A toy brand that sells online wants a remote-controlled humanoid robot for children who want one that moves, gestures, talks and shoots soft darts. It will be photographed beside other armoured robots, so it must look like one. It should glide over smooth floors and also seem to step. Each arm lifts; one hand grips small things, and the other arm shoots. The child can turn the head.

It arrives assembled, in a courier's carton, and is played with minutes later. Returns come from broken arms, stripped gears and robots that fall over, so forcing a limb must not ruin it. It is a middle-priced toy, and every piece has to earn its cost.

The maker is an injection-moulding toy factory. Moulds should open and shut simply, with side slides only where nothing else works. Assembly is by hand with power screwdrivers. The infrared handset is a separate job.

| Need | Target or limit |
|---|---|
| Yearly volume | 60,000 |
| Height | 350 mm |
| Mass | 900 g |
| Carton, inside | 380 × 180 × 400 mm |
| Floor speed | at least 0.2 m/s |
| Arm, hanging to aiming | under 2 s |
| Load in the hand | 25 g |
| Darts | five, singly, at most 1 s apart |
| Dart energy | at most 0.08 J (EN 71-1) |
| Standing | 8° tilt forward or back, in any pose |
| Supply | 3.7 V rechargeable, USB charging |
| Play per charge | 45 min |
| A child's hand | 20 N on fingers or thumb; 0.7 N m on the head; 10 N on other moving head pieces |
| Handset signal | 38 kHz infrared |
| Electrical safety | EN 62115 |

**Design reasoning**

**Seeming to step**

The first question is whether the robot really walks. To lift one boot, it must carry about 10 N over the other, 52 mm off centre: 0.52 N m at the ankle. A small toy motor on a worm gives about 0.15 N m. Walking would need several stronger drives. Rigid legs on wheels are cheapest, but then nothing steps.

I put the drive in the boots and let the legs swing passively. Each boot has two driven 28 mm wheels at the rear and two free 12 mm rollers 70 mm in front of them. Running both boots glides the robot, a speed difference steers it, and pulsing them in turn swings the legs ±12°. The thigh is 57 mm long, so each boot moves about 12 mm either way.

A plain knee hinge would let the boot pitch and the robot fold. A levelling link inside the thigh makes each leg a parallelogram and keeps the sole flat. The link runs 17 mm from the thigh's line, and 14.3 mm with the boot forward. If a child grips the thigh and pushes the sole with 20 N, 116 mm below the knee, the link carries 20 × 116 / 14.3 = 160 N. That sizes the 4 × 7 mm link and the 4 mm steel pins. A spring of about 17 N pulls each leg to the middle.

Three 3.6:1 stages give 47:1. A size 130 motor at 1 mN m then has 47 mN m before losses, and I count on 30. At the tyre that is 2.1 N per boot, 4.3 N together, while starting 1 kg at 0.9 m/s² takes 0.9 N. The axle turns at 183 rpm, or 0.27 m/s. The crown gear lets the motor lie along the boot. Skids 0.8 mm off the floor stretch the base from 70 to about 114 mm when the robot tips.

**Arms that will be forced**

A shoulder and an elbow per arm would mean four arm motors. I use one axis per arm, dipping 20° outward, with a fixed bent elbow. The arm hangs at the side for packing, and swings forward and outward through 105°. The price is that the barrels, level at 99°, point about 25° outward, so the child aims by turning the robot.

The launcher arm weighs about 146 g with its centre within 70 mm of the axis: at most 0.10 N m. The claw arm with 25 g in its hand comes to about the same. A plain spur train would fall back when switched off, so the first stage is a worm. Its lead angle is under 5°, and ordinary plastic friction holds it. The train is 30 × 3.6 × 3.6 = 389:1, and 1 mN m at about 40% efficiency gives 0.15 N m. At 95°/s the full swing takes 1.1 s.

That same worm would make the gears the fuse. Pulling a finger with 20 N, about 145 mm from the axis, puts 2.9 N m on the shoulder. At the last gear's 9 mm pitch radius that is 320 N on a module 0.5 tooth, which breaks acetal. So a toothed clutch sits after the last gear, pressed by a 30 N spring. It should slip near 0.2 N m, or 22 N at the teeth. A screw on the gear's own post holds the spring, so no thrust reaches arm or case. Beyond the slip, lugs on the arm meet stops in the shoulder armour. Knocks in the carton go the same way.

**Five darts, one motor**

A revolving drum needs only one latch, but five cocked springs would turn with it, on a large bearing. Five electric releases cost five actuators. I keep five barrels fixed in a ring and turn a small one-lobed cam behind them. Pushing a dart in cocks its spring until a latch drops into the dart's groove. One rubber ring shuts all five latches. Four spur stages, 168:1, turn the cam 72° per shot at 140°/s, about 0.5 s, and a microswitch ends each shot.

Each spring pushes for 8 mm while its force falls from about 7.5 to 4.4 N: 0.048 J.

**Shells, hand and head**

At 60,000 a year, every shell is moulded ABS, mostly 1.8 mm thick. Torso, pelvis, head and arms split front from back, so neck, waist and shoulder joints lie in the seam and the halves close round them. Legs split inner from outer, so pins, link and spring drop in sideways. The large shells meet in a stepped seam, with screws from behind, from the inner side or under the thigh pads. Only the toe grooves and the worm's bore need slides.

Tinted trim is polycarbonate. Gears are acetal, worms and clutch dogs nylon, tyres and dart tips TPE. Axles and leg pins are cold-headed steel; plain pins are bought. Shafts run in moulded seats; a life test must show whether the axles need bushes.

Fingers, thumb, neck and brow band are set by hand. Moulded friction fits scatter too much, so squeezed O-rings brake them.

**Power, wires and building**

One 1,500 mAh pouch cell, 12 mm thick, sits behind a back door with captive screws. The door stands on a raised frame, which makes the bay deep enough without crowding the speaker or the shoulder drives. Four motors at 0.4 A plus sound and lamps draw 1.9 A. Boots and arms do not start together, which should hold the peak to 2.9 A. The plug bears 3 A, so that peak must be measured. The infrared receiver sits behind the visor, and its leads pass the hollow neck. Boot leads pass hip and knee with slack. A 3 mm cord runs to each forearm, with a cable tie inside each wall to take the pull.

The robot is built on its back. Speaker, board, shoulder drives, head, arms and legs go into the rear shells and are plugged in while the board lies open. The fronts follow, then cell and door. Service reverses this; the cell alone comes out through its door.

**Against the brief**

- Volume: moulded, headed and bought pieces suit 60,000; cost still to be worked out.
- Height: met, 350 mm to the brow band's crown.
- Mass: missed. My estimate is 49 g head, 370 g trunk, 146 and 107 g arms and two legs of 176 g: 1,024 g. Saving 124 g would thin shells that must survive forcing: will the buyer take the weight?
- Carton: met with arms down. About 304 mm over the forearms, 345 of 380 with the cords, and 130 of 180 deep.
- Speed: 0.27 m/s calculated, against 0.2; met.
- Arm: 1.1 s calculated, against 2 s; met.
- Load in the hand: met on torque, 0.15 against about 0.10 N m; grip to be tested.
- Darts: five, about 0.5 s apart where 1 s is allowed; met by calculation.
- Dart energy: 0.048 J calculated; to be confirmed by test.
- Tilt: to be tested. I estimate 12° backward and 10° forward with both arms up, 9° with the claw loaded. Both boots swung 12 mm back put the centre about 8 mm further forward, which costs 2° and misses the 8°: the toe skids must reach further forward.
- Supply: missed as yet. The 3.7 V cell and an opening for micro-USB are there, but the model has no socket or charging circuit. Both have to be worked out, and the charging time with them: at the planned 0.3 A, 1,500 mAh takes at least 5 h.
- Play: not shown yet. Continuous dancing gives 1,500 mAh / 1.9 A = 47 min. A cell of 1,000 mAh would be 10 g lighter but stop after 32 min, and reach 45 min only in mixed play that averages under 1.33 A. The 2 min to spare rest on an estimated 1.9 A, so the dancing current must be measured: above 2.0 A the need is missed.
- A child's hand: to be tested on fingers, thumb, head, brow band and the arms' stops. At the neck's stop, one lug takes 0.7 N m / 11 mm = 64 N. At the shoulder's, a pulled finger leaves 2.7 N m to two lugs 15 mm out, 90 N each.
- Handset: a 38 kHz receiver on the eye board looks out through its window in the eye mask; range to be tested.
- Talking: the speaker is there, but its amplifier is not in the model yet.
- EN 62115: the door's screws are captive; the rest to be tested.

With 160 N on a link pin, a plain pelvis wall with a rib close behind it would take about 350 N on 1.8 × 4 mm, or 49 MPa, around ABS's yield. So the wall is 3.6 mm thick round the link pins, and the near rib is cut clear of them, so that the far one holds their ends, 29 mm from the link and 16.7 mm from the wall. Then 160 × 29 / 16.7 = 278 N on the wall's 3.6 × 4 mm is 19 MPa, and the rib's 118 N on 1.5 × 3.2 mm is 25 MPa. When the link pulls down, the pin bears about 2 mm further in, where the pelvis curves under: 160 × 29 / 14.9 = 311 N on 4.1 × 4 mm is again 19 MPa, and the rib's 151 N is 31 MPa. That push still needs an early test, after one change: the hip pin returns the same 160 N to a 1.8 mm wall with a rib close behind, again about 49 MPa, so that wall must be thickened and its near rib cut clear too.

One weak spot remains: a clutch that has lost its grease may slip only at 0.3 N m, above the motor's estimated stall of 0.26. The controller must therefore read each shoulder's current, and stop the motor when it rises; its circuit isn't drawn yet.

Next, and all five hold up the release:

1. Measure the dancing current and its peak.
2. Thicken the hip pin's wall, cut its near rib clear and push-test a leg.
3. Work out the charging circuit and its socket, the controller and the amplifier.
4. Settle the weight with the buyer, since lighter shells would change most moulds.
5. Move the toe skids forward.

design.py (build123d, millimetres) builds the pieces and their assembly, and ends with product, the parts list, where each made piece names the folder of its shop programs. Its other words: bodies: what moves as one, the first standing still; joins: how the copies of a body hold; joints: a tree, each at 0 in the pose drawn; flexible: thin and springy; stops: copies that meet at the end of a range; loops: pins that close a linkage; couples: gears, screws, belts and cables; followers: pushed along until they touch; rolls: how it runs on the floor; springs: their two ends; cables: drawn only; order: each copy with the way it comes from, and how far; show: about six seconds of the product at work; along: threaded on before the wire is fixed; bends: pressed aside as the other moves; yearly: how many are made in a year; spec: the ratings, loads, sizes and flows of such a product; drives: what moves each axis; tools: tool points with their payload. Part 1 of 5:

FILE: design.py
import math
from bisect import bisect
from functools import cache
from itertools import accumulate, pairwise

from build123d import *


# ---------------------------------------------------------------- shells in general
WALL = 1.8
# The halves of the large shells meet in a stepped seam. Corners (in from the skin, height) of the lip on one rim and of the rebate in the other
LIP, REBATE = ((0.88, -0.3), (1.74, -0.3), (1.72, 1.2), (0.97, 1.2)), ((0.8, -0.2), (2.3, -0.2), (2.27, 1.35), (0.92, 1.35))
LEAD_IN = 0.3  # chamfer of sockets, bores and pegs
DRAFT, SEAM_DRAFT, RIB_DRAFT = 1, 3, 0.6
RIB = 1.2
RELIEF = 0.7  # depth of the styling steps
PLAY = 0.15
FAR = 60  # deeper than any half shell

# ---------------------------------------------------------------- outer form
# Head, trunk and armour are drawn in the front view: x across, y up from the floor, z forward.
# Tables: height, half width, depth in front, depth behind
HELMET = ((294.5, 23, 32, 23, 2.1), (300, 27.5, 33.5, 27.5, 2.1), (307, 30, 33.5, 30.5, 2), (315, 31, 33, 32, 2), (325, 29.5, 30.5, 30.5, 2),
          (335, 24, 23.5, 24, 2), (342, 15, 14.5, 15, 2), (345.5, 5, 5, 5, 2))
VISOR = ((0, 308.3), (6.3, 308.3), (6.8, 304.7), (12, 305.2), (19.5, 308, 2), (22.8, 328.5, 3), (16.5, 334.5), (6.6, 336.2), (6.3, 333.2), (0, 333.2))
VISOR_FRAME = ((0, 301), (13, 301.5), (22.5, 305.5), (26, 329), (18, 337), (0, 338.5))
CHIN_CLIP, BROW_CLIP = ((0, 295.7), (7.5, 295.7), (6, 308), (0, 308)), ((0, 333.5), (6, 333.5), (6.5, 342), (0, 342))
EAR_Z, EAR_X, EAR_D = 313.5, 31.5, 20
BAND_R, BAND_WALL, BAND_SWING = 36.4, 1.6, 28
BAND = ((-4.9, 4), (4.9, 4), (5, 9), (9.5, 9), (24, 33), (24, 40), (-29, 40), (-29, 27), (-9.5, 9), (-5, 9))  # seen along the ear axis, the front to the left

WAIST_Z, NECK_Z = 209, 294
TORSO = ((WAIST_Z, 32.5, 28, 26, 2.6), (220, 38.5, 31.5, 31, 2.5), (235, 49, 36.5, 35, 2.4), (246, 54, 39.5, 36, 2.5), (258, 56, 42, 37, 2.6),
         (270, 55, 42.5, 37, 2.8), (279, 51, 39.5, 35, 2.8), (287, 45, 32.5, 30, 2.6), (NECK_Z, 37, 22, 22, 2.4))
STUB_Z, STUB_X = 276, 59
STUB = ((27, 263, 27, 287, 14, 2, 2), (37, 257, 37, 295.5, 24, 2.2, 2.2), (46, 251, 46, 301.5, 30, 2.2, 2.2), (53, 248, 53, 305, 31.5, 2.1, 2.1), (STUB_X, 247, STUB_X, 305.5, 30.5, 2, 2))
FLANK = ((7, 205), (13, 215), (14.5, 223, 3), (30, 229, 25), (42, 240), (49, 247.5, 3), (62, 243), (62, 205))
BUTTON_Z, BUTTON_D = 256, 21
CHEST_PLATE = ((0, 232.5), (7, 232.5), (9.5, 242), (15.5, 249, 9), (16, 262, 9), (12.5, 267), (12.5, 270), (33, 287), (33.5, 296), (22.5, 296), (20.5, 290), (13, 284.5, 16), (0, 283.5))
CHEST_FRAME = ((0, 229.5), (9.3, 229.5), (12.3, 240.7), (18.5, 248, 11), (19, 263, 11), (15.5, 268), (15.5, 271), (0, 271))
DIMPLES = (((30, 274), 4.5), ((34.5, 277.5), 5), ((39, 281), 5.5))
GROMMET_AT, GROMMET_HEADING = (39.5, 222.5), -30
# Armour rows: top edge, bottom edge, depth, fullness above and below
ARMOUR = ((STUB_X + 0.2, 306, STUB_X + 0.2, 246.5, 30.5, 2, 2), (61, 309, 61, 243.5, 33.5, 2, 2), (66, 312.5, 64, 240, 36.5, 2, 2), (76, 314.5, 67.5, 239, 39, 2.1, 1.9), (88, 312.5, 71, 240, 39.5, 2.1, 1.9),
          (99, 306.5, 75, 242.5, 36.5, 2.1, 2), (104, 298, 78, 246, 31, 2, 2), (103, 288, 81.5, 250, 23, 2, 2))
CREST = ((69, 308, 65, 257, 34, 2, 2), (74, 316.5, 68, 253, 40, 2, 2), (83, 319, 73, 251, 42.5, 2, 2), (93, 315.5, 78, 253, 40.5, 2, 2), (97, 305, 81, 257, 32, 2, 2))
CREST_EDGE = ((67, 325), (69.5, 287.5, 7.5), (88, 287.5, 9), (93, 303), (102, 312), (102, 325))  # it ends in a U at front and back

HIP_SIDE = 33.5
PELVIS = ((152, 11, 9, 9, 2.2), (155, 25, 20, 19, 2.4), (162, 35, 26.5, 25, 2.6), (175, 37, 30, 28, 2.7), (196, 37, 31, 29, 2.7))
APRON = ((151, 10, 13, 9, 2.2), (155, 24, 23, 19, 2.2), (162, 33, 29, 25, 2.3), (175, 36, 33.5, 28, 2.4), (192, 38, 35.5, 29, 2.6), (203, 37, 34, 29, 2.6))
APRON_EDGE = ((0, 153.5), (9, 153.5), (16.5, 176), (19.5, 194), (24, 194), (22, 204), (0, 204))
BELT = ((190.5, 41, 32, 31.5, 2.7), (195, 41, 32.5, 32, 2.7), (202.5, 38, 31.5, 31, 2.7))
BELT_TOP = ((196, 35.5, 31, 29, 2.7), (WAIST_Z - 0.1, 35, 30.5, 28.5, 2.7))
BUCKLE = ((0, 186, 6), (11, 200, 6), (9, 207.5, 3), (0, 207.5))
BADGE = ((0, 194, 0.8), (6, 204.5, 0.8), (0, 204.5))
BUCKLE_FACE = 36.5

# Legs are drawn in the side view: x to the rear, y up from the floor, z outward from the leg's seam.
# Tables: height, front edge, rear edge, depth outside, depth inside, fullness in front and behind
LEG_X = 52
HIP, KNEE, ANKLE = (8, 173), (4, 116), (13, 40.5)
LEG_SWING = 12
THIGH = ((112, -31, 24, 24, 28, 2.8, 3), (124, -31.5, 24, 24.5, 29.5, 2.8, 3), (145, -26.5, 24, 20, 29, 2.7, 3), (165, -20.5, 22.5, 15, 27, 2.6, 3), (177, -16, 19.5, 12, 25, 2.6, 3), (184, -10, 13, 9, 22, 2.6, 2.8), (187, -4, 6, 5, 18, 2.6, 2.6))
THIGH_STEP_Z, THIGH_INSIDE = 147, 18
TONGUE_HALF, TONGUE_R, KNUCKLE_R = 14, 27, 13
KNEE_FACE = {1: 26, -1: 34}
PAD_AT, PAD_TILT, PAD_SIZE, PAD_HIGH = (3, 157, 17.5), 13, (27, 51), 7.5
SHIN = ((30, -20, 47, 36, 30, 2.6, 2.6), (48, -21, 49, 38, 30, 2.6, 2.5), (62, -20, 47, 36.5, 29.5, 2.5, 2.4), (75, -21, 41, 29.5, 29, 2.6, 2.4), (87, -24.5, 33, 23.5, 28.5, 2.8, 2.6),
        (99, -30, 27, 23.5, 28.5, 2.9, 2.8), (105, -32, 26, 24, 28.5, 2.9, 2.8), (112, -28.5, 24, 21, 25.5, 2.9, 2.8), (118, -26, 22, 19, 23.5, 2.9, 2.8))
SOLE_Z = 2.5
BOOT = ((SOLE_Z, -63, 54, 43.5, 39, 2.4, 3.2), (10, -66, 55.5, 45.5, 41, 2.4, 3.2), (19, -67.5, 54.5, 45, 40.5, 2.3, 3.2), (29, -65.5, 51, 40, 36, 2.25, 3), (39, -59.5, 46, 31.5, 28, 2.2, 2.6),
        (46, -51, 34, 21.5, 19, 2.1, 2.2), (50, -42, 12, 12, 10.5, 2, 2), (52, -33, -8, 4, 4, 2, 2))
BOOT_BAND = ((-52, 56), (-49, 42, 20), (-38, 27, 8), (-25, 24, 8), (-18, 11.5), (62, 11.5), (62, 36), (0, 26), (-16, 31, 6), (-21, 39, 8), (-28, 43, 8), (-31, 56))
ANKLE_FACE = {1: 46, -1: 37}
ANKLE_R, ANKLE_CAP_R = 21, 10
LACE, LACE_HALF = (-25, 54), 14
LACE_BLOCK, LACE_CORE = ((-31, 44), (-30, 59.3, 4.5), (-12, 59.3), (-12, 44)), (-22.4, -13.8, 45.8, 57.3)
THIGH_PANEL, SHIN_PANEL = (125, 176, 11), (56, 105, 13)  # raised fronts: foot, top, half width
ANKLE_GROOVE = (0.8, 0.5)  # across each ankle's cone: width, depth
TOE_GROOVES, TOE_GROOVE_SIZE, TOE_GROOVE_Z = (8, 21), (4.5, 15), 29
SKIDS, SKID_HALF, SKID_Z = ((-62, -54), (47.5, 53.5)), 4, 0.8  # they catch a tilt at toe and heel

# Arms. The shoulder axis dips outward; the forearm hangs behind it.
SHOULDER, SHOULDER_DIP = (94, 268), 20
LIFT = {1: 50, -1: 22}
LIFT_RANGE = 105  # the barrels are level at 99
ARM_D, ARM_BEND_R, ARM_BEND, ARM_RAKE, ARM_BEND_AT, ARM_RUN = 26, 16, 70, 36, 6, 29
CONE_R = 19
FOREARM_AT, FOREARM_SPLAY = (115, 17, 200), 3
# Forearms: x across, y along the arm from its side bosses, z forward
FOREARM = {1: ((-37, 28, 27.5, 27.5, 2.2), (-30, 30.5, 29, 29, 2.3), (-10, 32, 30, 30, 2.3), (10, 31, 29.5, 29, 2.3), (28, 27.5, 27.5, 26, 2.2), (33, 26, 27, 24.5, 2.2)),
           -1: ((-34, 26, 26, 26, 2), (-30, 29.5, 28.5, 28.5, 2.1), (-5, 31.5, 30.5, 30.5, 2.2), (20, 30, 29.5, 29, 2.2), (33, 26.5, 27, 24.5, 2.2))}
ELBOW_CAP = ((26, 24.5, 25.5, 23, 2.1), (36, 24, 25.5, 21.5, 2.1), (41, 20.5, 24.5, 18, 2.1), (45, 17.5, 23.5, 14, 2.1))
BOSS_FACE, BOSS_D = 37, 21
FOREARM_PANEL = ((-13.5, 31), (-12, 8), (10.5, 0.5), (12.5, -33), (15, -33), (13, 2.5), (-9.5, 10), (-11, 31))
SNOUT_END, SNOUT_R = -52, 25
CUFF_NOTCH = ((0, -40), (19, -40), (13, -29.5), (0, -29.5))  # the launcher's cuff steps back beside the sight
SIGHT_PLAN = ((0, -47), (4.5, -47), (8, -24), (8.5, 13), (7.5, 13), (7, 27), (0, 27))
SIGHT_SIDE = ((29, 5), (27, 28), (25, 31), (14, 33), (13, 36), (-13, 42), (-17, 42), (-39, 31), (-48, 23), (-48, 5))
SIGHT_KNOB = (-1, 33, 5, 13)  # along, height, radius, half span
LENS = ((0, -37), (3.4, -37), (5.2, -29), (5.2, -19), (0, -19))
RING_TOP, RING_HIGH, RING_R = -37.2, 10.5, 30.5
MUZZLE_R, MUZZLE_END, RIM_R, RIM_END = 22, -66, 17.5, -68.5
BARRELS, BARREL_RING, BARREL_D, BARREL_MOUTH = 5, 10, 7.4, -76
DART_D, DART_TIP_AT, DART_TIP_LONG, DART_TIP_D, DART_CUP_D = 4.4, -83, 17, 8, 11.4
THUMB_AT, KNUCKLE_AT = (-13, -53.2), (17, -63)
PALM = ((-9, -47.8), (20.5, -47.8), (23.5, -53), (24, -62), (22, -67.5), (17, -69.3), (10.5, -68), (6, -62), (-7, -55.5))
PALM_PLATE = ((2.5, -48.9), (19.8, -48.9), (22.4, -53.3), (22.8, -61), (13, -61), (10, -56))
FINGERS = ((13, -70.5), (22, -71), (21, -79.5), (16, -86), (10.5, -88), (8.5, -90.5), (3.5, -93.5), (0.5, -92.6), (-9, -94.5), (-11, -91.5), (-10.5, -87.5), (-3, -87), (2, -82.5), (7.5, -79.5), (11, -75))
THUMB = ((-17.5, -56.5), (-7.5, -58.5), (-12, -66), (-6.5, -74.5), (-8.5, -79), (-14.5, -82.5), (-23.5, -71.5), (-22, -66))
PALM_HALF, FINGER_HALF, THUMB_HALF = 18, 18, 7.5

# ---------------------------------------------------------------- what the shells hide
# Tapping screws: diameter, length, pilot hole, clearance hole
SCREW, SMALL_SCREW, LONG_SCREW = (2.6, 8, 2.05, 2.8), (2.2, 6.5, 1.7, 2.5), (2.6, 10, 2.05, 2.8)
WASHER_HEAD = (8, 0.7)  # of the 2.6 screws that hold the clutch springs and the earpieces
DOOR_SCREW, DOOR_SCREW_NECK = (2.2, 12, 1.7, 1.8), (1.5, 7)  # captive (EN 62115): its thread is driven through the door once; its neck then runs free, long enough for the thread to leave the boss
BOSS, TUBE, HEAD_BORE, HEAD_SEAT, SPIGOT = 5.6, 8, 5.4, 2.6, 4.4  # bosses, and the tubes that the screw heads sink into
TIGHT = 0.08  # interference of press fits, on the diameter; each sits on a knurl
BOARD_T = 1.6
HELMET_SCREWS = ((-14, 299.8), (14, 299.8), (0, 340.5))
TORSO_SCREWS = ((-20, 214.3), (20, 214.3), (-27.5, 270), (27.5, 270))
ARMOUR_SCREWS = ((86, 305), (69.5, 248))
PELVIS_SCREWS = ((-27, 198.3), (27, 198.3), (0, 166))
THIGH_SCREWS = ((-1, 176.5), (12, 148))  # under the pad
SHIN_SCREWS = (KNEE, LACE, (-59, 11), (40, 33), (33, 62))
ARM_SCREWS = ((15, -3.5), (29, -32.5))
WRIST_SCREW, PALM_SCREW = (0, -28.5), (9.5, -55.3)
FOREARM_SCREWS = {1: ((-21, 14), (21, 14), WRIST_SCREW), -1: ((-23, 14), (23, 14), (-24.5, -29.5), (24.5, -29.5))}

NECK_R, NECK_FOOT, NECK_SWING, NECK_LUG = 9, 289, 30, (15, 4)
EAR_PEG, EAR_PEG_LONG, EAR_BUSH = 5, 3.6, 3.4  # a washer-head screw in the peg lies behind the helmet's bush
EAR_LUG = (1.5, 7, 9)  # it ends the band's swing: half width, inner and outer radius
BAND_TAB = 4.7  # the flat ends of the band, from the helmet's side
RING_CORD, SQUEEZE = 1.5, 0.8  # O-rings, pressed to 80%, brake what is set by hand
NECK_SQUEEZE = 0.87  # the neck's long ring is pressed less, on a level seat: about 30 N, and 0.3 N m to turn
NECK_SEAT = NECK_FOOT + 2 + NECK_SQUEEZE * RING_CORD
EYE_BOARD, EYE_BOARD_AT, EYE_POSTS, MASK_AT = (34, 22), (0, 319, 9), ((-11, 313.5), (11, 313.5)), 15
MASK_T, MASK = 0.5, ((0, 307.5), (17, 307.5, 2), (17, 330, 4), (0, 330))
EYE, INFRARED_WINDOW = (3, 13, 321.5, 326), (7, 314)
PLATE_SUNK, PLATE_T, BEZEL_D, FLANGE, VISOR_FOOT = 0.3, 1.4, 27.2, 1.4, 14.5
VISOR_FLANGE = ((0, 303.6), (16, 303.6), (16, 312), (7, 337.5), (0, 337.5))
CHEST_BOARD, CHEST_BOARD_AT, CHEST_POSTS = (52, 22), (0, BUTTON_Z, 23.5), ((-21.5, BUTTON_Z), (21.5, BUTTON_Z))
BUTTON_SEAT, BUTTON_TOP, TACT_TRAVEL = 35, 42.5, 0.25
MAIN_BOARD, MAIN_BOARD_AT, MAIN_POSTS = (40, 60), (0, 250, -12), ((-16.5, 224.5), (16.5, 224.5), (-16.5, 249), (16.5, 249))
MAIN_SOCKETS = {"cell": (15.6, 9, 90), "port": (0, -26.3, 0), "left boot": (9.7, -26.3, 0), "right boot": (-9.7, -26.3, 0), "left shoulder": (16.3, -7.6, 270), "right shoulder": (-16.3, -7.6, 90),
                "right arm": (-16.3, -16.9, 90), "left arm": (16.3, -16.9, 270), "speaker": (-12.5, 26.3, 180), "eyes": (0, 26.3, 180), "chest": (12.5, 26.3, 180)}  # x, y, turn
EYE_SOCKET, CHEST_SOCKET, PORT_SOCKET = (0, 1), (15.6, 0), (0, 11.6)  # on the backs of their boards
CELL, CELL_Z, CELL_FLOOR = (42, 30, 12), 237, 23.8  # 1500 mAh, for 47 min of dancing
CELL_PAD = (32, 20, 3)  # foam, squeezed by the door
CELL_PLUG, CELL_PLUG_AT = (17, 12, 7), (2, CELL_Z, -20)  # JST XH, mated
PLUG_WELL, PLUG_WELL_FLOOR = (-18.5, 18.5, CELL_Z - 6.1, CELL_Z + 6.1), 16.3  # the plug lies under the cell, open to the door, and is lifted out by its leads
CELL_LEAD_WAY = (-17, -9.5, CELL_Z - 5.2, CELL_Z + 5.2)  # the harness comes through the well's floor
DOOR = ((0, 218.4), (24, 218.4, 2), (31.5, 232, 3), (31.5, 242, 3), (24, 254.5, 2), (0, 254.5))
DOOR_SEAT, DOOR_SCREWS = 38, ((-27.3, CELL_Z), (27.3, CELL_Z))
SPEAKER_AT, STRAP_SEAT = (0, 273, -22), 18.5
STRAP_SCREWS, SOUND_SLOTS = ((-20, 261.5), (20, 261.5)), ((264, 11), (268.5, 13), (273, 14), (277.5, 13), (282, 10))
PORT_BOARD, PORT_BOARD_AT, PORT_POSTS = (27, 30), (0, 186, -19.4), ((-10, 185), (10, 185))
USB_AT, SWITCH_AT, CHARGE_LAMP_AT = (0, 177), (0, 186.5), (9.5, 177)  # micro-USB B
WAIST_COLLAR = ((14, 0), (13.5, 12), (-13.5, 12), (-14, 0))
STUB_COLLAR, STUB_WALL = ((25, 0), (24, 12), (11, 25), (-11, 25), (-24, 12), (-25, 0)), 3.4  # it bears a push on the outstretched arm
CORD_D, TORSO_TIE, FOREARM_TIE = 3, -5, BOSS_FACE - 4.5  # a cable tie inside each wall takes the pull on a cord

# The link runs 17 in front of the thigh's line, 14 at the end of a stride: 20 N on a boot puts 160 N into it. The body's weight, ahead of the hip, keeps it pressed on its pins.
LINK_OFFSET = (-18, -11)  # the levelling link's pins from hip and knee
LINK_TOP, LINK_FOOT = ((p[0] + LINK_OFFSET[0], p[1] + LINK_OFFSET[1]) for p in (HIP, KNEE))
LINK_PLANE, LINK_T, LINK_WIDE, LINK_EYE, LINK_PLAY = -10, 4, 7, 8.2, 0.15
FOOT_PIN, FOOT_BOSS = (-20, 16), 6.6  # ends of the steel pin under the link, which is held in both halves of the shin
PIN_D, PIN_LONG, PIN_HEAD, PIN_GROOVE, PIN_RIBS = 4, 34.5, (7, 1.2), (3.2, 1.9), (15, 23)
PIN_RIB_T, PIN_WEBS = 1.5, (169.3, 177)  # two webs box the ribs to the pelvis's side above and below the hip pin
PIN_PAD = ((29.8, 169.3), (29.8, 162), (27.8, 162), (27.8, 156), (40, 156), (40, 169.3))  # thickens the pelvis's side to 3.6 round the link pins; it steps in below them, where the side curves under
# The spring runs from a third pin to a post of the thigh, nearly in line with the hip: it is shortest upright, but for the lead that balances the body's weight
SPRING_PIN, LEG_SPRING_POST = ((HIP[0] - r * math.sin(math.radians(lean)), HIP[1] - r * math.cos(math.radians(lean))) for r, lean in ((14.3, 12), (30, 13.7)))
LEG_PINS = (HIP, LINK_TOP, SPRING_PIN)
LEG_SPRING_D, LEG_SPRING_WIRE, LEG_SPRING_PLANE, SPRING_POST_D = 6, 0.8, -13.1, 4
LEG_SPRING_LONG = math.dist(SPRING_PIN, LEG_SPRING_POST) + (PIN_D + SPRING_POST_D) / 2  # inside its hooks, which bear on the far sides of pin and post
HIP_WIRE, HIP_WIRE_D = (-1, 167), 8  # the boot lead's plug passes here
PAD_SCREW, PAD_SEAT, PAD_PEG = (5, 137.5), 24, (-2, 166)

# Gears: module 0.5, 20 degrees; pinions are shifted out and wheels in
MODULE, PINION, WHEEL, WORM_WHEEL, SHIFT, BACKLASH = 0.5, 10, 36, 30, 0.3, 0.08
STAGE, CENTRES = WHEEL / PINION, MODULE * (PINION + WHEEL) / 2
WHEEL_T, PINION_T, LONG_PINION_T, OUTPUT_T, GEAR_PIN, GEAR_BORE = 2.5, 4.5, 7, 4, 2, 2.2
TIP_ROOM = 0.3  # between a wheel's teeth and the boss of the next pin
WHEEL_ROOM = MODULE * (WHEEL + 2 - 2 * SHIFT) + 2 * TIP_ROOM
WORM_PITCH_D, WORM_LONG, WORM_FROM = 6, 9.5, 2.5
CROWN_R, CROWN_BACK = (8.8, 10.2), 4.8
MOTOR_D, MOTOR_FLATS, MOTOR_LONG, MOTOR_BOSS, MOTOR_SHAFT_LONG, MOTOR_TAGS = 20.1, 15.1, 25, 6.1, 9, 6.6  # size 130
CASE_WALL = 1.5

# Boot drive: x across, y to the rear, z up from the axle
TYRE_D, TYRE_T, TYRE_WIDE, WHEEL_X, AXLE_D, AXLE_Y, AXLE_LONG = 28, 2, 8, 23, 3, 28, 52
AXLE_SEAT, AXLE_COLLAR = 3.4, (3.9, 0.8)  # the gear clears the wheel's knurl, and is pressed onto its seat up to a collar
AXLE_GEAR_X, COMPOUND_Y, CROWN_Y = -10.4, AXLE_Y - CENTRES, AXLE_Y - 2 * CENTRES
BOOT_MOTOR_Y, BOOT_CASE_HALF = CROWN_Y - 17, 10.7
BOOT_TAGS_Y = BOOT_MOTOR_Y - MOTOR_LONG - 2.5
ROLLER_D, ROLLER_WIDE, ROLLER_X, ROLLER_Y, ROLLER_PIN = 12, 7, 16.3, -42, 40
BOOT_CASE = ((0, -45.5), (BOOT_CASE_HALF, -45.5), (BOOT_CASE_HALF, -31), (18.5, -28), (18.5, -20), (BOOT_CASE_HALF, -17), (BOOT_CASE_HALF, 38.5), (0, 38.5))
BOOT_CASE_SCREWS = ((-15.9, -24), (15.9, -24), (5.5, 21.5))
SOLE = ((0, -52.5), (21.5, -52, 4), (31, -32, 10), (31, 40, 4), (22, 46, 4), (0, 46.5))
SOLE_LEDGE, SOLE_RIBS = 5, (-26, 6, 32)

# Shoulder drive: z outward along the shoulder axis, y up
CASE_AT, CASE_HALF = -47.7, 7.6
WORM_WHEEL_AT, SHOULDER_GEAR_AT, CLUTCH_FACE = (6, -16.8), -5.5, (-2.7, 3.8)
CASE_MOTOR = (WORM_WHEEL_AT[0] - (WORM_PITCH_D + MODULE * WORM_WHEEL) / 2, -25.5)
SHOULDER_CASE = ((-14.8, -54, 2), (5.8, -54, 2), (5.8, -32), (16, -29.5, 3), (20.2, -12, 5), (20.2, -0.5, 5), (4, 9.9, 5), (-6, 9.9, 5), (-14.8, 0, 5))
CASE_SCREWS, CASE_PEGS, CASE_PEG_D = ((-12.4, -15), (14, -26.6)), ((-14.8, -5), (-14.8, -42), (20.2, -7), (5.8, -42)), 3
# The clutch is closed in itself: a washer-head screw on the gear's post holds the spring against the dog, so no thrust reaches the arm or the case.
# Greased, it slips at about 0.2 N m, twice the loaded arm's weight and under the motor's stall (0.26); dry at 0.3, half of what the teeth bear.
CLUTCH_R, CLUTCH_AT, CLUTCH_TEETH, CLUTCH_TOOTH = 6.5, -37, 12, ((-0.9, 0), (0.9, 0), (0.15, 0.6), (-0.15, 0.6))
CLUTCH_POST, CLUTCH_POST_END = 5.2, -25
DOG_T, CUP_R, CUP_END, PRONG_END, PRONG_HALF = 1.5, (7, 9.2), -34, -38, 3.5  # two prongs on the arm's cup turn the dog
JOURNAL_R, JOURNAL_BORE, JOURNAL_END, JOURNAL_RIB, ARM_LUG = 6, 5.4, -21, (-19, -17.4), (16.5, 4.5)
CLUTCH_SPRING = (8, 1, CLUTCH_POST_END - CLUTCH_AT - DOG_T)  # outside, wire, fitted length
ARM_WALL = 2.6  # the upper arms bear a hand's twist against the stops
CROSS_PIN_D, CROSS_PIN_HALF, CROSS_PIN_RUN, BULKHEAD, JAW_T = 7, 18, 23.5, 7.8, 3  # ties the upper arm into the forearm
ELBOW_HOLE = (-1.2, 13.4, 21.4, -11.4)  # middle, half width, front, back

# Launcher: z up the forearm, -y forward
BARREL_ANGLES = tuple(270 + 360 / BARRELS * k for k in range(BARRELS))
FACE_PLATE, BORE_STEP, DART_TAIL, DART_CATCH, BREECH, BREECH_T, BREECH_R = -63.4, -45, -37, -46, -25, 1.8, 21
PLUNGER_D, PLUNGER_T, DART_NECK = 6, 1.6, 2.6
DART_SPRING = (5.6, 0.5, BREECH - DART_TAIL - PLUNGER_T)
LATCH_T, LATCH_TIP, LATCH_PIVOT, LATCH_KNUCKLE, LATCH_LIFT, POCKET_TOP = 2.4, 1.4, (16.4, -60.3), 3, 6, -58.6
LATCH_IN, LATCH_OUT, LATCH_RING_AT = 15, 18, -28.5
# The hook's face is square to the line to the pivot, so a cocked dart neither opens nor jams it
LATCH = ((15.5, -59.5), (17.3, -59.5), (17.3, -58), (LATCH_OUT, -55), (LATCH_OUT, LATCH_RING_AT - 1.1), (17.25, LATCH_RING_AT - 0.4), (17.25, LATCH_RING_AT + 0.4), (LATCH_OUT, LATCH_RING_AT + 1.1), (LATCH_OUT, -21.1),
         (5, -21.1), (5, -22.9), (LATCH_IN, -22.9), (LATCH_IN, DART_CATCH + 0.85), (11.4, DART_CATCH - 0.3), (11.4, DART_CATCH - 1), (LATCH_IN, DART_CATCH - 4.5), (LATCH_IN, -56), (15.5, -58))
CAM_R, CAM_RISE, CAM_DWELL, CAM_GEAR_AT, CAM_GEAR_T = (4.8, 9), 44, 2, -19.6, 3.2
CAM_PEG, CAM_PEG_RING, CAM_PEG_TURN, CAM_PEG_TOP = 2.8, 6.5, -4, -14  # a peg lets the cam switch go just after each shot
CAM_SWITCH_AT, CAM_SWITCH_TURN, CAM_SWITCH_Z = (19.65, -5), 42, -17.2
LAUNCH_GEAR_TOPS = (-9.5, -6.2, -2.4)  # the first has the long pinion, which lifts its wheel 2 clear of the cam's pegs
LONG_PIN, CAM_PIN_FOOT, IDLER_PIN_FOOT = 24, -27, -24.2
BREECH_SCREWS, BREECH_PEG = (18, 162), (3.1, 14)  # two pegs guide the plate down before it meets the springs
MOUNT_AT, MOUNT_T, MOUNT_SCREWS, LEG_RING = -1.5, 1.6, (90, 234), 14.2  # a third leg stands round the head of a breech screw
LAUNCH_MOTOR = (0, -15)
MOUNT_TAB = (4, 24.4, 27.5)  # half width, socket mouth, tip
WRIST_TONGUE = (7.5, 5, -22)  # half width, half depth, top
WRIST_LAMP, SIGHT_LAMP = (-14, 0), (0, -23.5, 30)
FINGER_PIN, THUMB_PIN, DIGIT_NECK, FINGER_ROOM, THUMB_ROOM = 5, 3.6, 3.6, PALM_HALF - 1.7, THUMB_HALF - 1.4
FINGER_HEADING, FINGER_SWING, THUMB_HEADING, THUMB_SWING = -90, (-6, 30), -98, (-25, 10)

# ---------------------------------------------------------------- bought units
TACT_SWITCH_W = 6  # body, both ways
TACT_SWITCH_H = 7  # height of the button's top over the board
TACT_SWITCH_HB = 3.5  # height of the body over the board
TACT_SWITCH_BUTTON = 3.5  # button diameter
TACT_SWITCH_RIM = 7  # height of the button's round part; below H if a square head for a cap stands on it
TACT_SWITCH_SQ = 0.0  # side of the square head, 0 if none
TACT_SWITCH_PX = 6.5  # terminals apart along x, middle of hole or pad
TACT_SWITCH_PY = 4.5  # terminals apart along y
TACT_SWITCH_LEG = 0.7  # terminal width
TACT_SWITCH_PIN = 3.5  # terminal length below the board's top, 0 for surface mount
TACT_SWITCH_SPAN = 7  # width over the terminals
SLIDE_SWITCH_L = 8.6  # body length along the travel
SLIDE_SWITCH_W = 4.4  # body width
SLIDE_SWITCH_H = 4.5  # body height, along the lever
SLIDE_SWITCH_TURN = 0  # 0: lever up from the board, 90: lever level with the board
SLIDE_SWITCH_MID = 2.25  # height of the body's middle above the board
SLIDE_SWITCH_LEVER = 4  # how far the lever stands out
SLIDE_SWITCH_LEVER_X = 2  # lever size along the travel
SLIDE_SWITCH_LEVER_Y = 1.5  # lever size across
SLIDE_SWITCH_TRAVEL = 2  # travel from one position to the next
SLIDE_SWITCH_WAYS = 2  # positions
SLIDE_SWITCH_PINS = [[-2, 0], [0, 0], [2, 0]]  # pins' places on the board, x and y
SLIDE_SWITCH_PEGS = [-4.1, 4.1]  # x of the frame's solder legs, if it has them
SLIDE_SWITCH_PIN = 0.6  # pin width
SPEAKER_D = 36  # outside diameter
SPEAKER_H = 5.5  # depth over all
SPEAKER_RIM = 2.4  # width of the gasket on the rim
SPEAKER_RIM_H = 0.7  # gasket thickness
SPEAKER_TRAY = 3  # basket depth, rim to floor
SPEAKER_FLOOR = 29  # diameter of the basket's floor
SPEAKER_CUP = 16  # magnet cup diameter
SPEAKER_VENT = 3  # vents in the floor
CAM_SWITCH_HX = -5.4  # lever's hinge along x
CAM_SWITCH_HY = 5.3  # lever's hinge above the mounting holes
CAM_SWITCH_REACH = 10.8  # lever's length from its hinge
CAM_SWITCH_LIFT = 12.5  # lever's slope at rest
CAM_SWITCH_WIDE = 3.2  # lever width
CAM_SWITCH_ROLLER = 4.8  # roller diameter
CAM_SWITCH_RISE = 3.4  # roller's axis above the lever
CAM_SWITCH_L = 12.8  # case length
CAM_SWITCH_H = 6.5  # case height
CAM_SWITCH_T = 5.8  # case thickness
CAM_SWITCH_BELOW = 1.5  # mounting holes above the case's foot
CAM_SWITCH_PITCH = 6.5  # between the mounting holes
CAM_SWITCH_HOLE = 2  # mounting hole
CAM_SWITCH_PX = -1.5  # plunger from the middle, along x
CAM_SWITCH_PD = 1.6  # plunger diameter
CAM_SWITCH_TX = [-5.08, 0, 5.08]  # terminals along x
CAM_SWITCH_TERM_W = 1.2  # terminal width
CAM_SWITCH_TERM_L = 3.5  # terminal length
CAM_SWITCH_TERM_T = 0.5  # terminal thickness
CORD_TIE_W = 2.5  # strap width
CORD_TIE_T = 1  # strap thickness
CORD_TIE_HEAD_L = 5  # head length, along the strap
CORD_TIE_HEAD_W = 4.7  # width across the head
CORD_TIE_HEAD_H = 3.6  # head height, outward from the cord


# ---------------------------------------------------------------- modelling helpers
# A shell lies on its parting plane, z = 0; side is +1 for the half above it and -1 for the half below.
def tan(degrees):
    return math.tan(math.radians(degrees))


def polar(radius, degrees, centre=(0, 0)):
    return centre[0] + radius * math.cos(math.radians(degrees)), centre[1] + radius * math.sin(math.radians(degrees))


def both(half):
    """A whole outline from its right half."""
    return (*half, *((-x, *rest) for x, *rest in half[::-1] if x))


def box(x0, x1, y0, y1):
    return (x0, y0), (x1, y0), (x1, y1), (x0, y1)


def strip(a, b, width):
    along = (Vector(b) - Vector(a)).normalized() * (width / 2)
    return tuple((p[0] - k * along.Y, p[1] + k * along.X) for p, k in ((a, -1), (b, -1), (b, 1), (a, 1)))


def grown(points, by):
    """A polygon with every side moved outward."""
    way = math.copysign(1, sum(a[0] * b[1] - a[1] * b[0] for a, b in zip(points, (*points[1:], points[0]))))
    out = []
    for a, b, c in zip((points[-1], *points), points, (*points[1:], points[0])):
        p, q = (Vector(b[:2]) - Vector(a[:2])).normalized(), (Vector(c[:2]) - Vector(b[:2])).normalized()
        k = way * by / (1 + p.dot(q))
        out.append((b[0] + k * (p.Y + q.Y), b[1] - k * (p.X + q.X), *b[2:]))
    return tuple(out)


def outline(points, z=0, by=0):
    """A closed wire through corners (x, y) or (x, y, radius), moved outward by `by`."""
    moved = [Vector(p[0], p[1], z) for p in grown(points, by)]
    way = math.copysign(1, sum(a.cross(b).Z for a, b in zip(moved, moved[1:] + moved[:1])))
    turns = []
    for a, b, c, given in zip(moved[-1:] + moved, moved, moved[1:] + moved[:1], points):
        p, q = (b - a).normalized(), (c - b).normalized()
        radius, half = given[2] + by * math.copysign(1, way * p.cross(q).Z) if given[2:] else 0, math.radians(p.get_angle(q) / 2)
        turns.append([b - p * radius * math.tan(half), b + (q - p).normalized() * radius * (1 / math.cos(half) - 1), b + q * radius * math.tan(half)] if radius else [b])
    edges = []
    for here, there in zip(turns, turns[1:] + turns[:1]):
        edges += [Edge.make_three_point_arc(*here)] if here[1:] else []
        edges.append(Edge.make_line(here[-1], there[0]))
    return Wire(edges)


def joined(first, second):
    """The solid between two outlines whose sides are parallel in pairs."""
    faces = Solid.make_loft([first, second], ruled=True).faces()
    return Solid(Shell([Face(f.outer_wire()) if f.geom_type == GeomType.BSPLINE and not f.edges().filter_by(GeomType.CIRCLE) else f for f in faces]))


def prism(points, z0, z1, draft=0.0):
    """An outline at z0, drawn to z1. It narrows on its way by the draft, and widens if that is negative."""
    if not draft:
        return Solid.extrude(Face(outline(points, z0)), (0, 0, z1 - z0))
    return joined(outline(points, z0), outline(points, z1, -abs(z1 - z0) * tan(draft)))


def post(at, d, z0, z1, draft=0.0):
    """A round pin or hole, d across at z0, with draft as in prism."""
    plane, length = Plane((*at, z0), x_dir=(1, 0, 0), z_dir=(0, 0, z1 - z0)), abs(z1 - z0)
    return Solid.make_cone(d / 2, d / 2 - length * tan(draft), length, plane) if draft else Solid.make_cylinder(d / 2, length, plane)


def peg(at, d, z0, z1, draft=0.0):
    """A post whose tip, at z1, has a lead-in."""
    neck = z1 - math.copysign(1.5 * LEAD_IN, z1 - z0)
    return post(at, d, z0, neck, draft).fuse(post(at, d - 2 * abs(neck - z0) * tan(draft), neck, z1, 35))


def bore(at, d, z0, z1, draft=0.0):
    """A hole whose mouth, at z0, has a lead-in."""
    way, r = math.copysign(1, z1 - z0), d / 2
    return turned(((0, z0 - way * 0.1), (r + LEAD_IN + 0.1, z0 - way * 0.1), (r, z0 + way * LEAD_IN), (r - abs(z1 - z0) * tan(draft), z1), (0, z1)), at)


def turned(profile, at=(0, 0)):
    """A profile of (radius, z) or (radius, z, corner radius) turned about an axis along z."""
    return Pos(at) * Solid.revolve(Plane.XZ * Face(outline(profile)), 360, Axis.Z)


def spool(profile, at, heading, side=0):
    """A profile of (along, radius) turned about an axis that lies in the parting plane; only one half of it if side is given."""
    return Pos(at) * Rot(0, 0, heading) * Rot(180 * (side <= 0), 0, 0) * Solid.revolve(Face(outline(profile)), 180 if side else 360, Axis.X)


def bar(section, at, heading, start, end, side=1):
    """A section of (across, z) drawn along a line in the parting plane; its ends lean in by the draft."""
    ends = (Wire.make_polygon([(along + way * abs(z) * tan(DRAFT), across, side * z) for across, z in section]) for along, way in ((start, 1), (end, -1)))
    return Pos(at) * Rot(0, 0, heading) * joined(*ends)


def rod(at, heading, d, start, end, side=0):
    return spool(box(start, end, 0, d / 2), at, heading, side)


def slab(points, side, deep):
    """A drafted block with a bevelled face."""
    shoulder = outline(points, side * (deep - 0.9), (0.9 - deep) * tan(DRAFT))
    return [joined(outline(points), shoulder), joined(shoulder, outline(points, side * deep, (0.9 - deep) * tan(DRAFT) - 0.9 * tan(35)))]


def flipped(points, way=-1):
    return tuple((way * x, *rest) for x, *rest in points)


def blend(rows):
    """A function of 0 to 1 that runs smoothly through the rows and never overshoots them."""
    steps = [max(math.dist(a[:2], b[:2]), math.dist(a[2:4], b[2:4]), math.hypot(b[4] - a[4], math.dist(a[:2], b[:2]))) for a, b in pairwise(rows)]
    rates = [[(v - u) / h for u, v in zip(a, b)] for (a, b), h in zip(pairwise(rows), steps)]
    slopes = [rates[0], *([2 * p * q / (p + q) if p * q > 0 else 0 for p, q in zip(a, b)] for a, b in pairwise(rates)), rates[-1]]
    marks = [0, *accumulate(steps)]

    def row(share):
        s = share * marks[-1]
        k = min(max(bisect(marks, s) - 1, 0), len(steps) - 1)
        t, h = min(max((s - marks[k]) / steps[k], 0), 1), steps[k]
        past = s - marks[k] - t * h
        return [(1 + 2 * t) * (1 - t) ** 2 * a + t * t * (3 - 2 * t) * b + t * (1 - t) * h * ((1 - t) * p - t * q) + past * (p if past < 0 else q)
                for a, b, p, q in zip(rows[k], rows[k + 1], slopes[k], slopes[k + 1])]
    return row


@cache
def lobe(rows, side, inset=0):
    """Half of a sculpted body, lofted through rows (x0, y0, x1, y1, depth, n0, n1): each an arch from one edge of the parting to the other.
    n is 2 for an ellipse and 4 for a full section. With inset, the same body that much further in: the room inside a wall."""
    row = blend(rows)

    def point(share, angle):
        x0, y0, x1, y1, depth, n0, n1 = row(share)
        c, s = math.cos(angle), math.sin(angle)
        n = n0 if c > 0 else n1
        r = (abs(c) ** n + abs(s) ** n) ** (-1 / n)
        k = 0.5 - c * r * (0.5 - tan(SEAM_DRAFT) * s * r * depth / math.hypot(x1 - x0, y1 - y0))
        return Vector(x0 + k * (x1 - x0), y0 + k * (y1 - y0), side * depth * s * r)

    def normal(share, angle):
        return (point(share + 0.02, angle) - point(share - 0.02, angle)).cross(point(share, angle + 0.03) - point(share, angle - 0.03)).normalized()

    inward = -inset * math.copysign(1, side * normal(0.5, math.pi / 2).Z)

    def skin(share, angle):
        p = point(share, angle) + normal(share, angle) * inward if inset else point(share, angle)
        return Vector(p.X, p.Y, -side * 0.5 * (inset > 0)) if angle in (0, math.pi) else p

    def end(share, way, angle):
        """Where a line of the skin meets the drafted flat that closes this end."""
        corner, edge = point(share, 0), (point(share, math.pi) - point(share, 0)).normalized()
        into = Vector(-edge.Y, edge.X) * math.copysign(1, Vector(-edge.Y, edge.X).dot(point(0.5, math.pi / 2) - corner)) - Vector(0, 0, side * tan(DRAFT))
        for _ in range(5):
            here, on = ((skin(s, angle) - corner).dot(into) - inset for s in (share, share + way * 0.001))
            share -= way * 0.001 * here / (on - here)
        return share

    net = []
    for angle in (math.pi * (k / 16) for k in range(17)):
        first, last = end(0, 1, angle), end(1, -1, angle)
        net.append([skin(first + (last - first) * k / 20, angle) for k in range(21)])
    face = Face.make_surface_from_array_of_points(net, tol=0.03, min_deg=3, max_deg=3)
    *sides, start, finish = face.edges().sort_by(lambda e: abs(e.position_at(0.5).Z))
    chords = [Edge.make_line(e @ 0, e @ 1) for e in (start, finish)]
    return Solid(Shell([face, Face(Wire([start, chords[0]])), Face(Wire([finish, chords[1]])), Face(Wire([*sides, *chords]))]))


def upright(table, side):
    """Rows for lobe from a table of (y, x0, x1, depth above, depth below, n0, n1)."""
    return tuple((x0, y, x1, y, above if side > 0 else below, n0, n1) for y, x0, x1, above, below, n0, n1 in table)


def centred(table, side):
    """Rows for lobe from a table of (y, half width, depth above, depth below, n)."""
    return tuple((-half, y, half, y, above if side > 0 else below, n, n) for y, half, above, below, n in table)


# ---------------------------------------------------------------- outer bodies, and the rooms inside them (inset by the wall)
def sunk(points, side, floor):
    """What a styling step takes off: all of this outline that lies outside the body `floor`."""
    return prism(points, -side, side * FAR) - floor


def reach(solid, at):
    """How far from the parting the body ends over this point."""
    return max(abs(point.Z) for point, _ in solid.find_intersection_points(Axis((*at, 0), (0, 0, 1))))


@cache
def helmet_body(side, inset=0):
    rows = centred(HELMET, side)
    with BuildPart() as body:
        add(lobe(rows, side, inset))
        if not inset:
            add([spool(((20, 0), (20, 14), (EAR_X - 2, 13), (EAR_X - 0.3, EAR_D / 2 + 1), (EAR_X, 0)), (0, EAR_Z), heading, side) for heading in (0, 180)])
        if not inset and side > 0:
            add(prism(both(VISOR_FRAME), 4, FAR, RIB_DRAFT) & lobe(rows, side, -RELIEF))
            add([prism(grown(both(clip), 0.2), 5, FAR, RIB_DRAFT) & lobe(rows, side, -1.6) for clip in (CHIN_CLIP, BROW_CLIP)])
    return body.part


@cache
def torso_body(side, inset=0):
    with BuildPart() as body:
        add(lobe(centred(TORSO, side), side, inset))
        add(lobe(STUB, side, inset))
        add(lobe(STUB, side, inset).mirror(Plane.YZ))
        if side > 0 and not inset:
            add(prism(both(CHEST_FRAME), 30, 45, DRAFT) & lobe(centred(TORSO, side), side, -RELIEF))
        if side < 0:
            add(prism(grown(both(DOOR), 2.2 - inset), -5, inset - DOOR_SEAT, DRAFT))
    return body.part


@cache
def armour_body(side, inset=0):
    return lobe(ARMOUR, side, inset).fuse(prism(grown(CREST_EDGE, -inset), -side, side * FAR, DRAFT) & lobe(CREST, side, inset))


@cache
def pelvis_body(side, inset=0):
    with BuildPart() as body:
        add(lobe(centred(PELVIS, side), side, inset))
        add(prism(box(inset - HIP_SIDE, HIP_SIDE - inset, 140, 200), -side, side * FAR, DRAFT), mode=Mode.INTERSECT)
        add(lobe(centred(BELT, side), side, inset))
        add(lobe(centred(BELT_TOP, side), side, inset))
        if side > 0:
            add(prism(grown(both(APRON_EDGE), -inset), 0, FAR, DRAFT) & lobe(centred(APRON, side), side, inset))
            add(prism(grown(both(BUCKLE), -inset), 26, BUCKLE_FACE - inset, 6))
    return body.part


def knee_wedge(way, inset, side):
    """What the knee's swing takes off the thigh (way -1) or the shin (way 1)."""
    x, y = KNEE
    drop = FAR * tan(LEG_SWING / 2)
    points = ((x - FAR, y - way * drop), (x, y), (x + FAR, y - way * drop), (x + FAR, y + way * 30), (x - FAR, y + way * 30))
    return prism(grown(points, inset - tan(DRAFT)), -side, side * FAR, -DRAFT)


def tongue_outline():
    return (polar(TONGUE_R, 165, KNEE), (*polar(TONGUE_R + 1.5, 184, KNEE), 18), polar(TONGUE_R, 203, KNEE), (KNEE[0] - 8, KNEE[1] - 8), (KNEE[0] + 6, KNEE[1] - 8), polar(15, -25, KNEE), polar(15, 35, KNEE))


def front_panel(table, panel, side, inset):
    foot, top, half = panel
    return prism(grown(box(-FAR, 0, foot, top), -inset), -side, side * (half - inset), DRAFT) & lobe(upright(table, side), side, inset - RELIEF)


def ankle_cone(side, inset=0):
    face = ANKLE_FACE[side] - inset
    return turned(((0, side * 20), (ANKLE_R + 1 - inset, side * 20), (ANKLE_R - inset, side * (face - 7)), (ANKLE_R - 6.5 - inset / 2, side * face), (0, side * face)), ANKLE)


@cache
def thigh_body(side, inset=0):
    with BuildPart() as body:
        add(lobe(upright(THIGH, side), side, inset))
        add(front_panel(THIGH, THIGH_PANEL, side, inset))
        add(knee_wedge(-1, inset, side), mode=Mode.SUBTRACT)
        add(prism(grown(tongue_outline(), -inset), 0, side * (TONGUE_HALF - inset), DRAFT))
        add(post(KNEE, 2 * (KNUCKLE_R + 0.5 + inset), side * (TONGUE_HALF - inset), side * FAR, -DRAFT), mode=Mode.SUBTRACT)
        if side < 0:
            add(prism(box(-FAR, FAR, THIGH_STEP_Z + 3 - inset, 200), inset - THIGH_INSIDE, -FAR, -20), mode=Mode.SUBTRACT)
    return body.part


@cache
def shin_body(side, inset=0):
    rows = upright(BOOT, side)
    knee = KNEE_FACE[side] - inset
    with BuildPart() as body:
        add(lobe(upright(SHIN, side), side, inset))
        add(front_panel(SHIN, SHIN_PANEL, side, inset))
        add(knee_wedge(1, inset, side), mode=Mode.SUBTRACT)
        add(lobe(rows, side, inset) if inset else lobe(rows, side) - sunk(BOOT_BAND, side, lobe(rows, side, RELIEF)))
        add(ankle_cone(side, inset))
        add(turned(((0, side * 8), (KNUCKLE_R + 0.2 - inset, side * 8), (KNUCKLE_R - 0.2 - inset, side * (knee - 4)), (KNUCKLE_R - 4 - inset / 2, side * knee), (0, side * knee)), KNEE))
        add(prism(box(*LACE_CORE), -side * 0.5, side * (LACE_HALF - inset), RIB_DRAFT) if inset else slab(LACE_BLOCK, side, LACE_HALF))
    return body.part


@cache
def upper_arm_body(side, inset=0):
    """x along the shoulder axis; the tube bends toward -y."""
    r, pivot = ARM_D / 2 - inset, (ARM_BEND_AT, -ARM_BEND_R)
    with BuildPart() as body:
        add(spool(((-10 + inset, 0), (-9 + inset, CONE_R - inset), (-3 - inset / 2, CONE_R - inset), (ARM_BEND_AT - 2 - inset / 2, r + 0.8), (ARM_BEND_AT - 2 - inset / 2, r), (ARM_BEND_AT, r), (ARM_BEND_AT, 0)), (0, 0), 0, side))
        section = Plane.YZ.offset(ARM_BEND_AT) * (Face(Wire.make_circle(r)) & Face(outline(box(-FAR, FAR, 0, side * FAR))))
        add(Solid.revolve(section.face(), ARM_BEND, Axis((*pivot, 0), (0, 0, -1))))
        add(rod(polar(ARM_BEND_R, 90 - ARM_BEND, pivot), -ARM_BEND, 2 * r, 0, ARM_RUN + inset, side))
    return body.part


@cache
def forearm_body(hand, side, inset=0):
    rows = centred(FOREARM[hand], side)
    face, r = BOSS_FACE - inset, BOSS_D / 2 - inset
    with BuildPart() as body:
        add(lobe(rows, side, inset))
        if hand > 0 and side > 0 and not inset:
            add(sunk(FOREARM_PANEL, side, lobe(rows, side, RELIEF)), mode=Mode.SUBTRACT)
        if hand < 0 and side > 0:
            add(prism(grown(both(CUFF_NOTCH), inset), 10, FAR, -DRAFT), mode=Mode.SUBTRACT)
        add(lobe(centred(ELBOW_CAP, side), side, inset))
        add([spool(((20, 0), (20, r + 1), (face - 2.5, r), (face, r - 2), (face + 0.3, 0)), (0, 0), heading, side) for heading in (0, 180)])
        if not inset:  # four lugs round the elbow
            add([prism(box(k * 15, k * 25.3, 31, 38.5), 0, side * 2.5, 3) for k in (1, -1)])
            add(prism(box(-2.5, 2.5, 31, 38.5), side * 15, side * (27.5 if side > 0 else 23.8), 3))
        if hand < 0:
            add(spool(((25, 0), (25, SNOUT_R + 0.6 - inset), (-SNOUT_END - inset, SNOUT_R - inset), (-SNOUT_END - inset + 2, 0)), (0, 0), -90, side))
        if hand < 0 and side > 0:
            add(prism(grown(both(SIGHT_PLAN), 1 - inset), 0, FAR, DRAFT) & bar(grown(SIGHT_SIDE, -inset), (0, 0), 0, -20, 20))
        if hand < 0 and side > 0 and not inset:
            along, high, r, span = SIGHT_KNOB
            add(bar(((along + r + 0.5, 24), *(polar(r, angle, (along, high - 2.5)) for angle in range(0, 181, 30)), (along - r - 0.5, 24)), (0, 0), 0, -span, span))
    return body.part


# ---------------------------------------------------------------- screwed half shells
def bosses(places, side, head=-1):
    """Bosses on one half, and on the side `head` the tubes that meet them."""
    return [post(at, TUBE if side == head else BOSS, -side * 0.8, side * FAR, -RIB_DRAFT) for at in places]


def spigots(places, side, head=-1):
    return [peg(at, SPIGOT, side * 0.5, -side) for at in places if side != head]


def screw_hole(at, side, head, depth):
    if side != head:
        return post(at, SCREW[2] + 0.1, -side * 2, side * depth, RIB_DRAFT)
    socket, clear, well = SPIGOT / 2 + 0.1, SCREW[3] / 2, HEAD_BORE / 2
    profile = ((0, -1), (socket + LEAD_IN + 0.1, -1), (socket + LEAD_IN + 0.1, -0.1), (socket, LEAD_IN), (socket, 1.1), (clear, 1.1), (clear, HEAD_SEAT), (well, HEAD_SEAT), (well + FAR * tan(RIB_DRAFT), FAR), (0, FAR))
    return turned([(r, side * z) for r, z in profile], at)

def seam(lip, side, skin, gaps, wall=WALL):
    """The lips on one half, or the rebates in the other, along each long stretch of this skin's rim that none of the gaps crosses."""
    rim = [face for face in skin.faces().filter_by(Plane.XY) if abs(face.center().Z) < 1e-3]
    section, spare, way = (LIP, 2.4, -side) if lip else (REBATE, 2, side)
    strips = []
    for edge in Compound([edge for face in rim for edge in face.outer_wire().edges()]).cut(*gaps).edges():
        if edge.length < 12:
            continue
        count = int(edge.length / 2) + 2
        shares = [(spare + (edge.length - 2 * spare) * k / count) / edge.length for k in range(count + 1)]
        inward = math.copysign(1, any(face.is_inside(edge @ 0.5 + (edge % 0.5).cross(Vector(0, 0, 0.3)), 0.01) for face in rim) - 0.5)
        a, b, c, d = (Edge.make_spline([Vector((edge @ s).X, (edge @ s).Y, way * high) + (edge % s).cross(Vector(0, 0, inward * inset * wall / WALL)) for s in shares], parameters=shares) for inset, high in section)
        strips.append(Solid.make_loft([Wire([p, Edge.make_line(p @ 1, q @ 1), q, Edge.make_line(q @ 0, p @ 0)]) for p, q in ((a, b), (d, c))], ruled=True))
    return strips


def hollowed(skin, room, side, screws, ribs=(), head=-1, rim=None):
    """A half shell with its ribs and screw bosses; each boss is located in its tube by a spigot. rim: the skin and the gaps that its stepped seam follows."""
    with BuildPart() as half:
        add(skin)
        add(room.cut(*ribs, *bosses(screws, side, head)), mode=Mode.SUBTRACT)
        if rim:
            add(seam(side != head, side, *rim), mode=Mode.ADD if side != head else Mode.SUBTRACT)
        if side != head:
            add(spigots(screws, side, head))
        add([screw_hole(at, side, head, min(reach(skin, at) - WALL - 0.6, 16)) for at in screws], mode=Mode.SUBTRACT)
    return half.part


def gap(x0, x1, y0, y1):
    """A stretch of a seam that goes without a lip."""
    return prism(box(x0, x1, y0, y1), -1, 1)


def rib(points, side, start=-0.8):
    """A rib from `start` out to the wall."""
    return prism(points, side * start, side * FAR, -RIB_DRAFT)


def tie(at, heading, side):
    """A web that joins a boss to the wall beside it."""
    return rib(strip(at, polar(6, heading, at), 3.8), side)


def stud(at, d, side, start):
    return post(at, d, side * start, side * FAR, -RIB_DRAFT)


def pilot(at, side, start, screw=SMALL_SCREW):
    """The hole for a screw that holds a board or a thin part."""
    return post(at, screw[2], side * (start - 1), side * (start + screw[1] - BOARD_T + 0.6))


def widened(section, by):
    """A collar's half section, moved outward."""
    return tuple((across, z if given[1] else 0) for (across, z), given in zip(grown(section, by), section))


def collar(section, at, heading, side, thick=WALL):
    """A neck with a flange, which the next shell's halves close round."""
    return [bar(section, at, heading, -1, WALL + 1.8, side), bar(widened(section, 2), at, heading, WALL + 0.25, WALL + thick + 0.4, side)]


# ---------------------------------------------------------------- head
def helmet_ways(side):
    clear, seat = EAR_PEG / 2 + 0.1, EAR_PEG / 2 + SQUEEZE * RING_CORD
    ear = ((24, 0), (24, clear), (EAR_X - 2, clear), (EAR_X - 2, seat), (EAR_X + 1, seat), (EAR_X + 1, 0))
    ways = [rod((0, NECK_FOOT), 90, 2 * (NECK_R - WALL), -1, 8.4, side), *(spool(ear, (0, EAR_Z), heading, side) for heading in (0, 180))]
    half, near, far = EAR_LUG
    end = polar(math.hypot(far, half), BAND_SWING / 2 + math.degrees(math.atan2(half, far)))[1]
    ways += [prism(box(k * (EAR_X - 1.6), k * (EAR_X + 1), EAR_Z - far - 0.3, EAR_Z - near + 0.7), -side, side * (end + 0.02), RIB_DRAFT) for k in (1, -1)]  # the slots' ends stop the earpieces' lugs
    return ways + [prism(both(VISOR), 8, 40, RIB_DRAFT)] * (side > 0)


def helmet(side):
    props = [stud((x, EYE_BOARD_AT[1] + 7), 4, side, 1) for x in (-13, 13)] * (side < 0)
    bushes = [rib(box(k * (EAR_X - EAR_BUSH), k * EAR_X, EAR_Z - 5.2, EAR_Z + 5.2), side) for k in (1, -1)]  # for the earpieces' pegs
    rim = helmet_body(-1), [gap(-40, 40, NECK_FOOT, EAR_Z + 9)]
    with BuildPart() as half:
        add(hollowed(helmet_body(side), helmet_body(side, WALL), side, HELMET_SCREWS, props + bushes + [tie(at, -90, side) for at in HELMET_SCREWS[:2]], rim=rim))
        add(spool(((0, 0), (0.3, NECK_R + 3), (1.9, NECK_R + 3), (2, NECK_R + 1.6), (2, NECK_R), (5.02, NECK_R), (5.07, NECK_R + 2), (6.4, NECK_R + 2), (6.4, 0)), (0, NECK_FOOT), 90, side))
        add(prism(box(-NECK_LUG[0], NECK_LUG[0], NECK_FOOT + 0.4, NECK_FOOT + 1.8), 0, side * NECK_LUG[1], RIB_DRAFT))  # lugs that end the neck's turn
        if side < 0:  # two props keep the eye board and the visor in their place
            add([post((x, EYE_BOARD_AT[1] + 7), 3.8, -2, EYE_BOARD_AT[2], RIB_DRAFT) for x in (-13, 13)])
        add(helmet_ways(side), mode=Mode.SUBTRACT)
    return half.part


def make_helmet_front():
    return helmet(1)


def make_helmet_back():
    return helmet(-1)


def make_visor():
    """It fills the helmet's window from behind; a flange at brow and chin keeps it in."""
    rows, seat = centred(HELMET, 1), EYE_BOARD_AT[2] + BOARD_T
    with BuildPart() as visor:
        add(prism(grown(both(VISOR), FLANGE), 1, 45, RIB_DRAFT) & prism(both(VISOR_FLANGE), 1.5, 44, RIB_DRAFT) & lobe(rows, 1, WALL + 0.1))
        add(prism(grown(both(VISOR), 0.1 - PLAY), 2, 46, RIB_DRAFT) & lobe(rows, 1, RELIEF))
        add(post((0, EAR_Z), 2 * FAR, 0, VISOR_FOOT), mode=Mode.SUBTRACT)  # blunts the upper corners
        add(lobe(rows, 1, WALL + FLANGE).cut(*(post(at, 6.2, MASK_AT + MASK_T, FAR, -DRAFT) for at in EYE_POSTS)), mode=Mode.SUBTRACT)
        add([post(at, 4.7, seat, MASK_AT + 1, -DRAFT) for at in EYE_POSTS])
        add([post(at, SMALL_SCREW[2] + 0.1, seat - 1, 24, RIB_DRAFT) for at in EYE_POSTS], mode=Mode.SUBTRACT)
    return visor.part


def eye_windows():
    return [[(*p, 1) for p in flipped(box(*EYE), hand)] for hand in (1, -1)]


def mask_holes():
    return [((0, INFRARED_WINDOW[1]), INFRARED_WINDOW[0]), *((at, 5) for at in EYE_POSTS)]


def make_eye_mask():
    with BuildPart() as mask:
        add(prism(both(MASK), 0, MASK_T))
        add([prism(window, -1, 1) for window in eye_windows()], mode=Mode.SUBTRACT)
        add([post(at, d, -1, 1) for at, d in mask_holes()], mode=Mode.SUBTRACT)
    return mask.part


def make_brow_band():
    """x along the ear axis, z through the band's crown."""
    with BuildPart() as band:
        add(spool(((-BAND_R, 0), (-BAND_R, BAND_R, BAND_R - 0.01), (BAND_R, BAND_R, BAND_R - 0.01), (BAND_R, 0)), (0, 0), 0, 1))
        add([prism(box(k * (EAR_X + 1), k * (EAR_X + BAND_TAB), 0.1 - BAND[1][0], BAND[1][0] - 0.1), 3, EAR_D / 2 + 0.4, RIB_DRAFT) for k in (1, -1)])
        add(Rot(0, 90, 0) * Solid.make_sphere(BAND_R - BAND_WALL), mode=Mode.SUBTRACT)
        with BuildSketch(Plane.YZ):
            Polygon(*BAND, align=None)
        extrude(amount=FAR, both=True, mode=Mode.INTERSECT)
    return band.part


def earpiece_ways():
    """The notch that takes the band's end."""
    return [prism(box(-BAND[2][0] - 0.05, BAND[2][0] + 0.05, BAND[0][1] - 0.05, 12), BAND_TAB, -1, -RIB_DRAFT)]
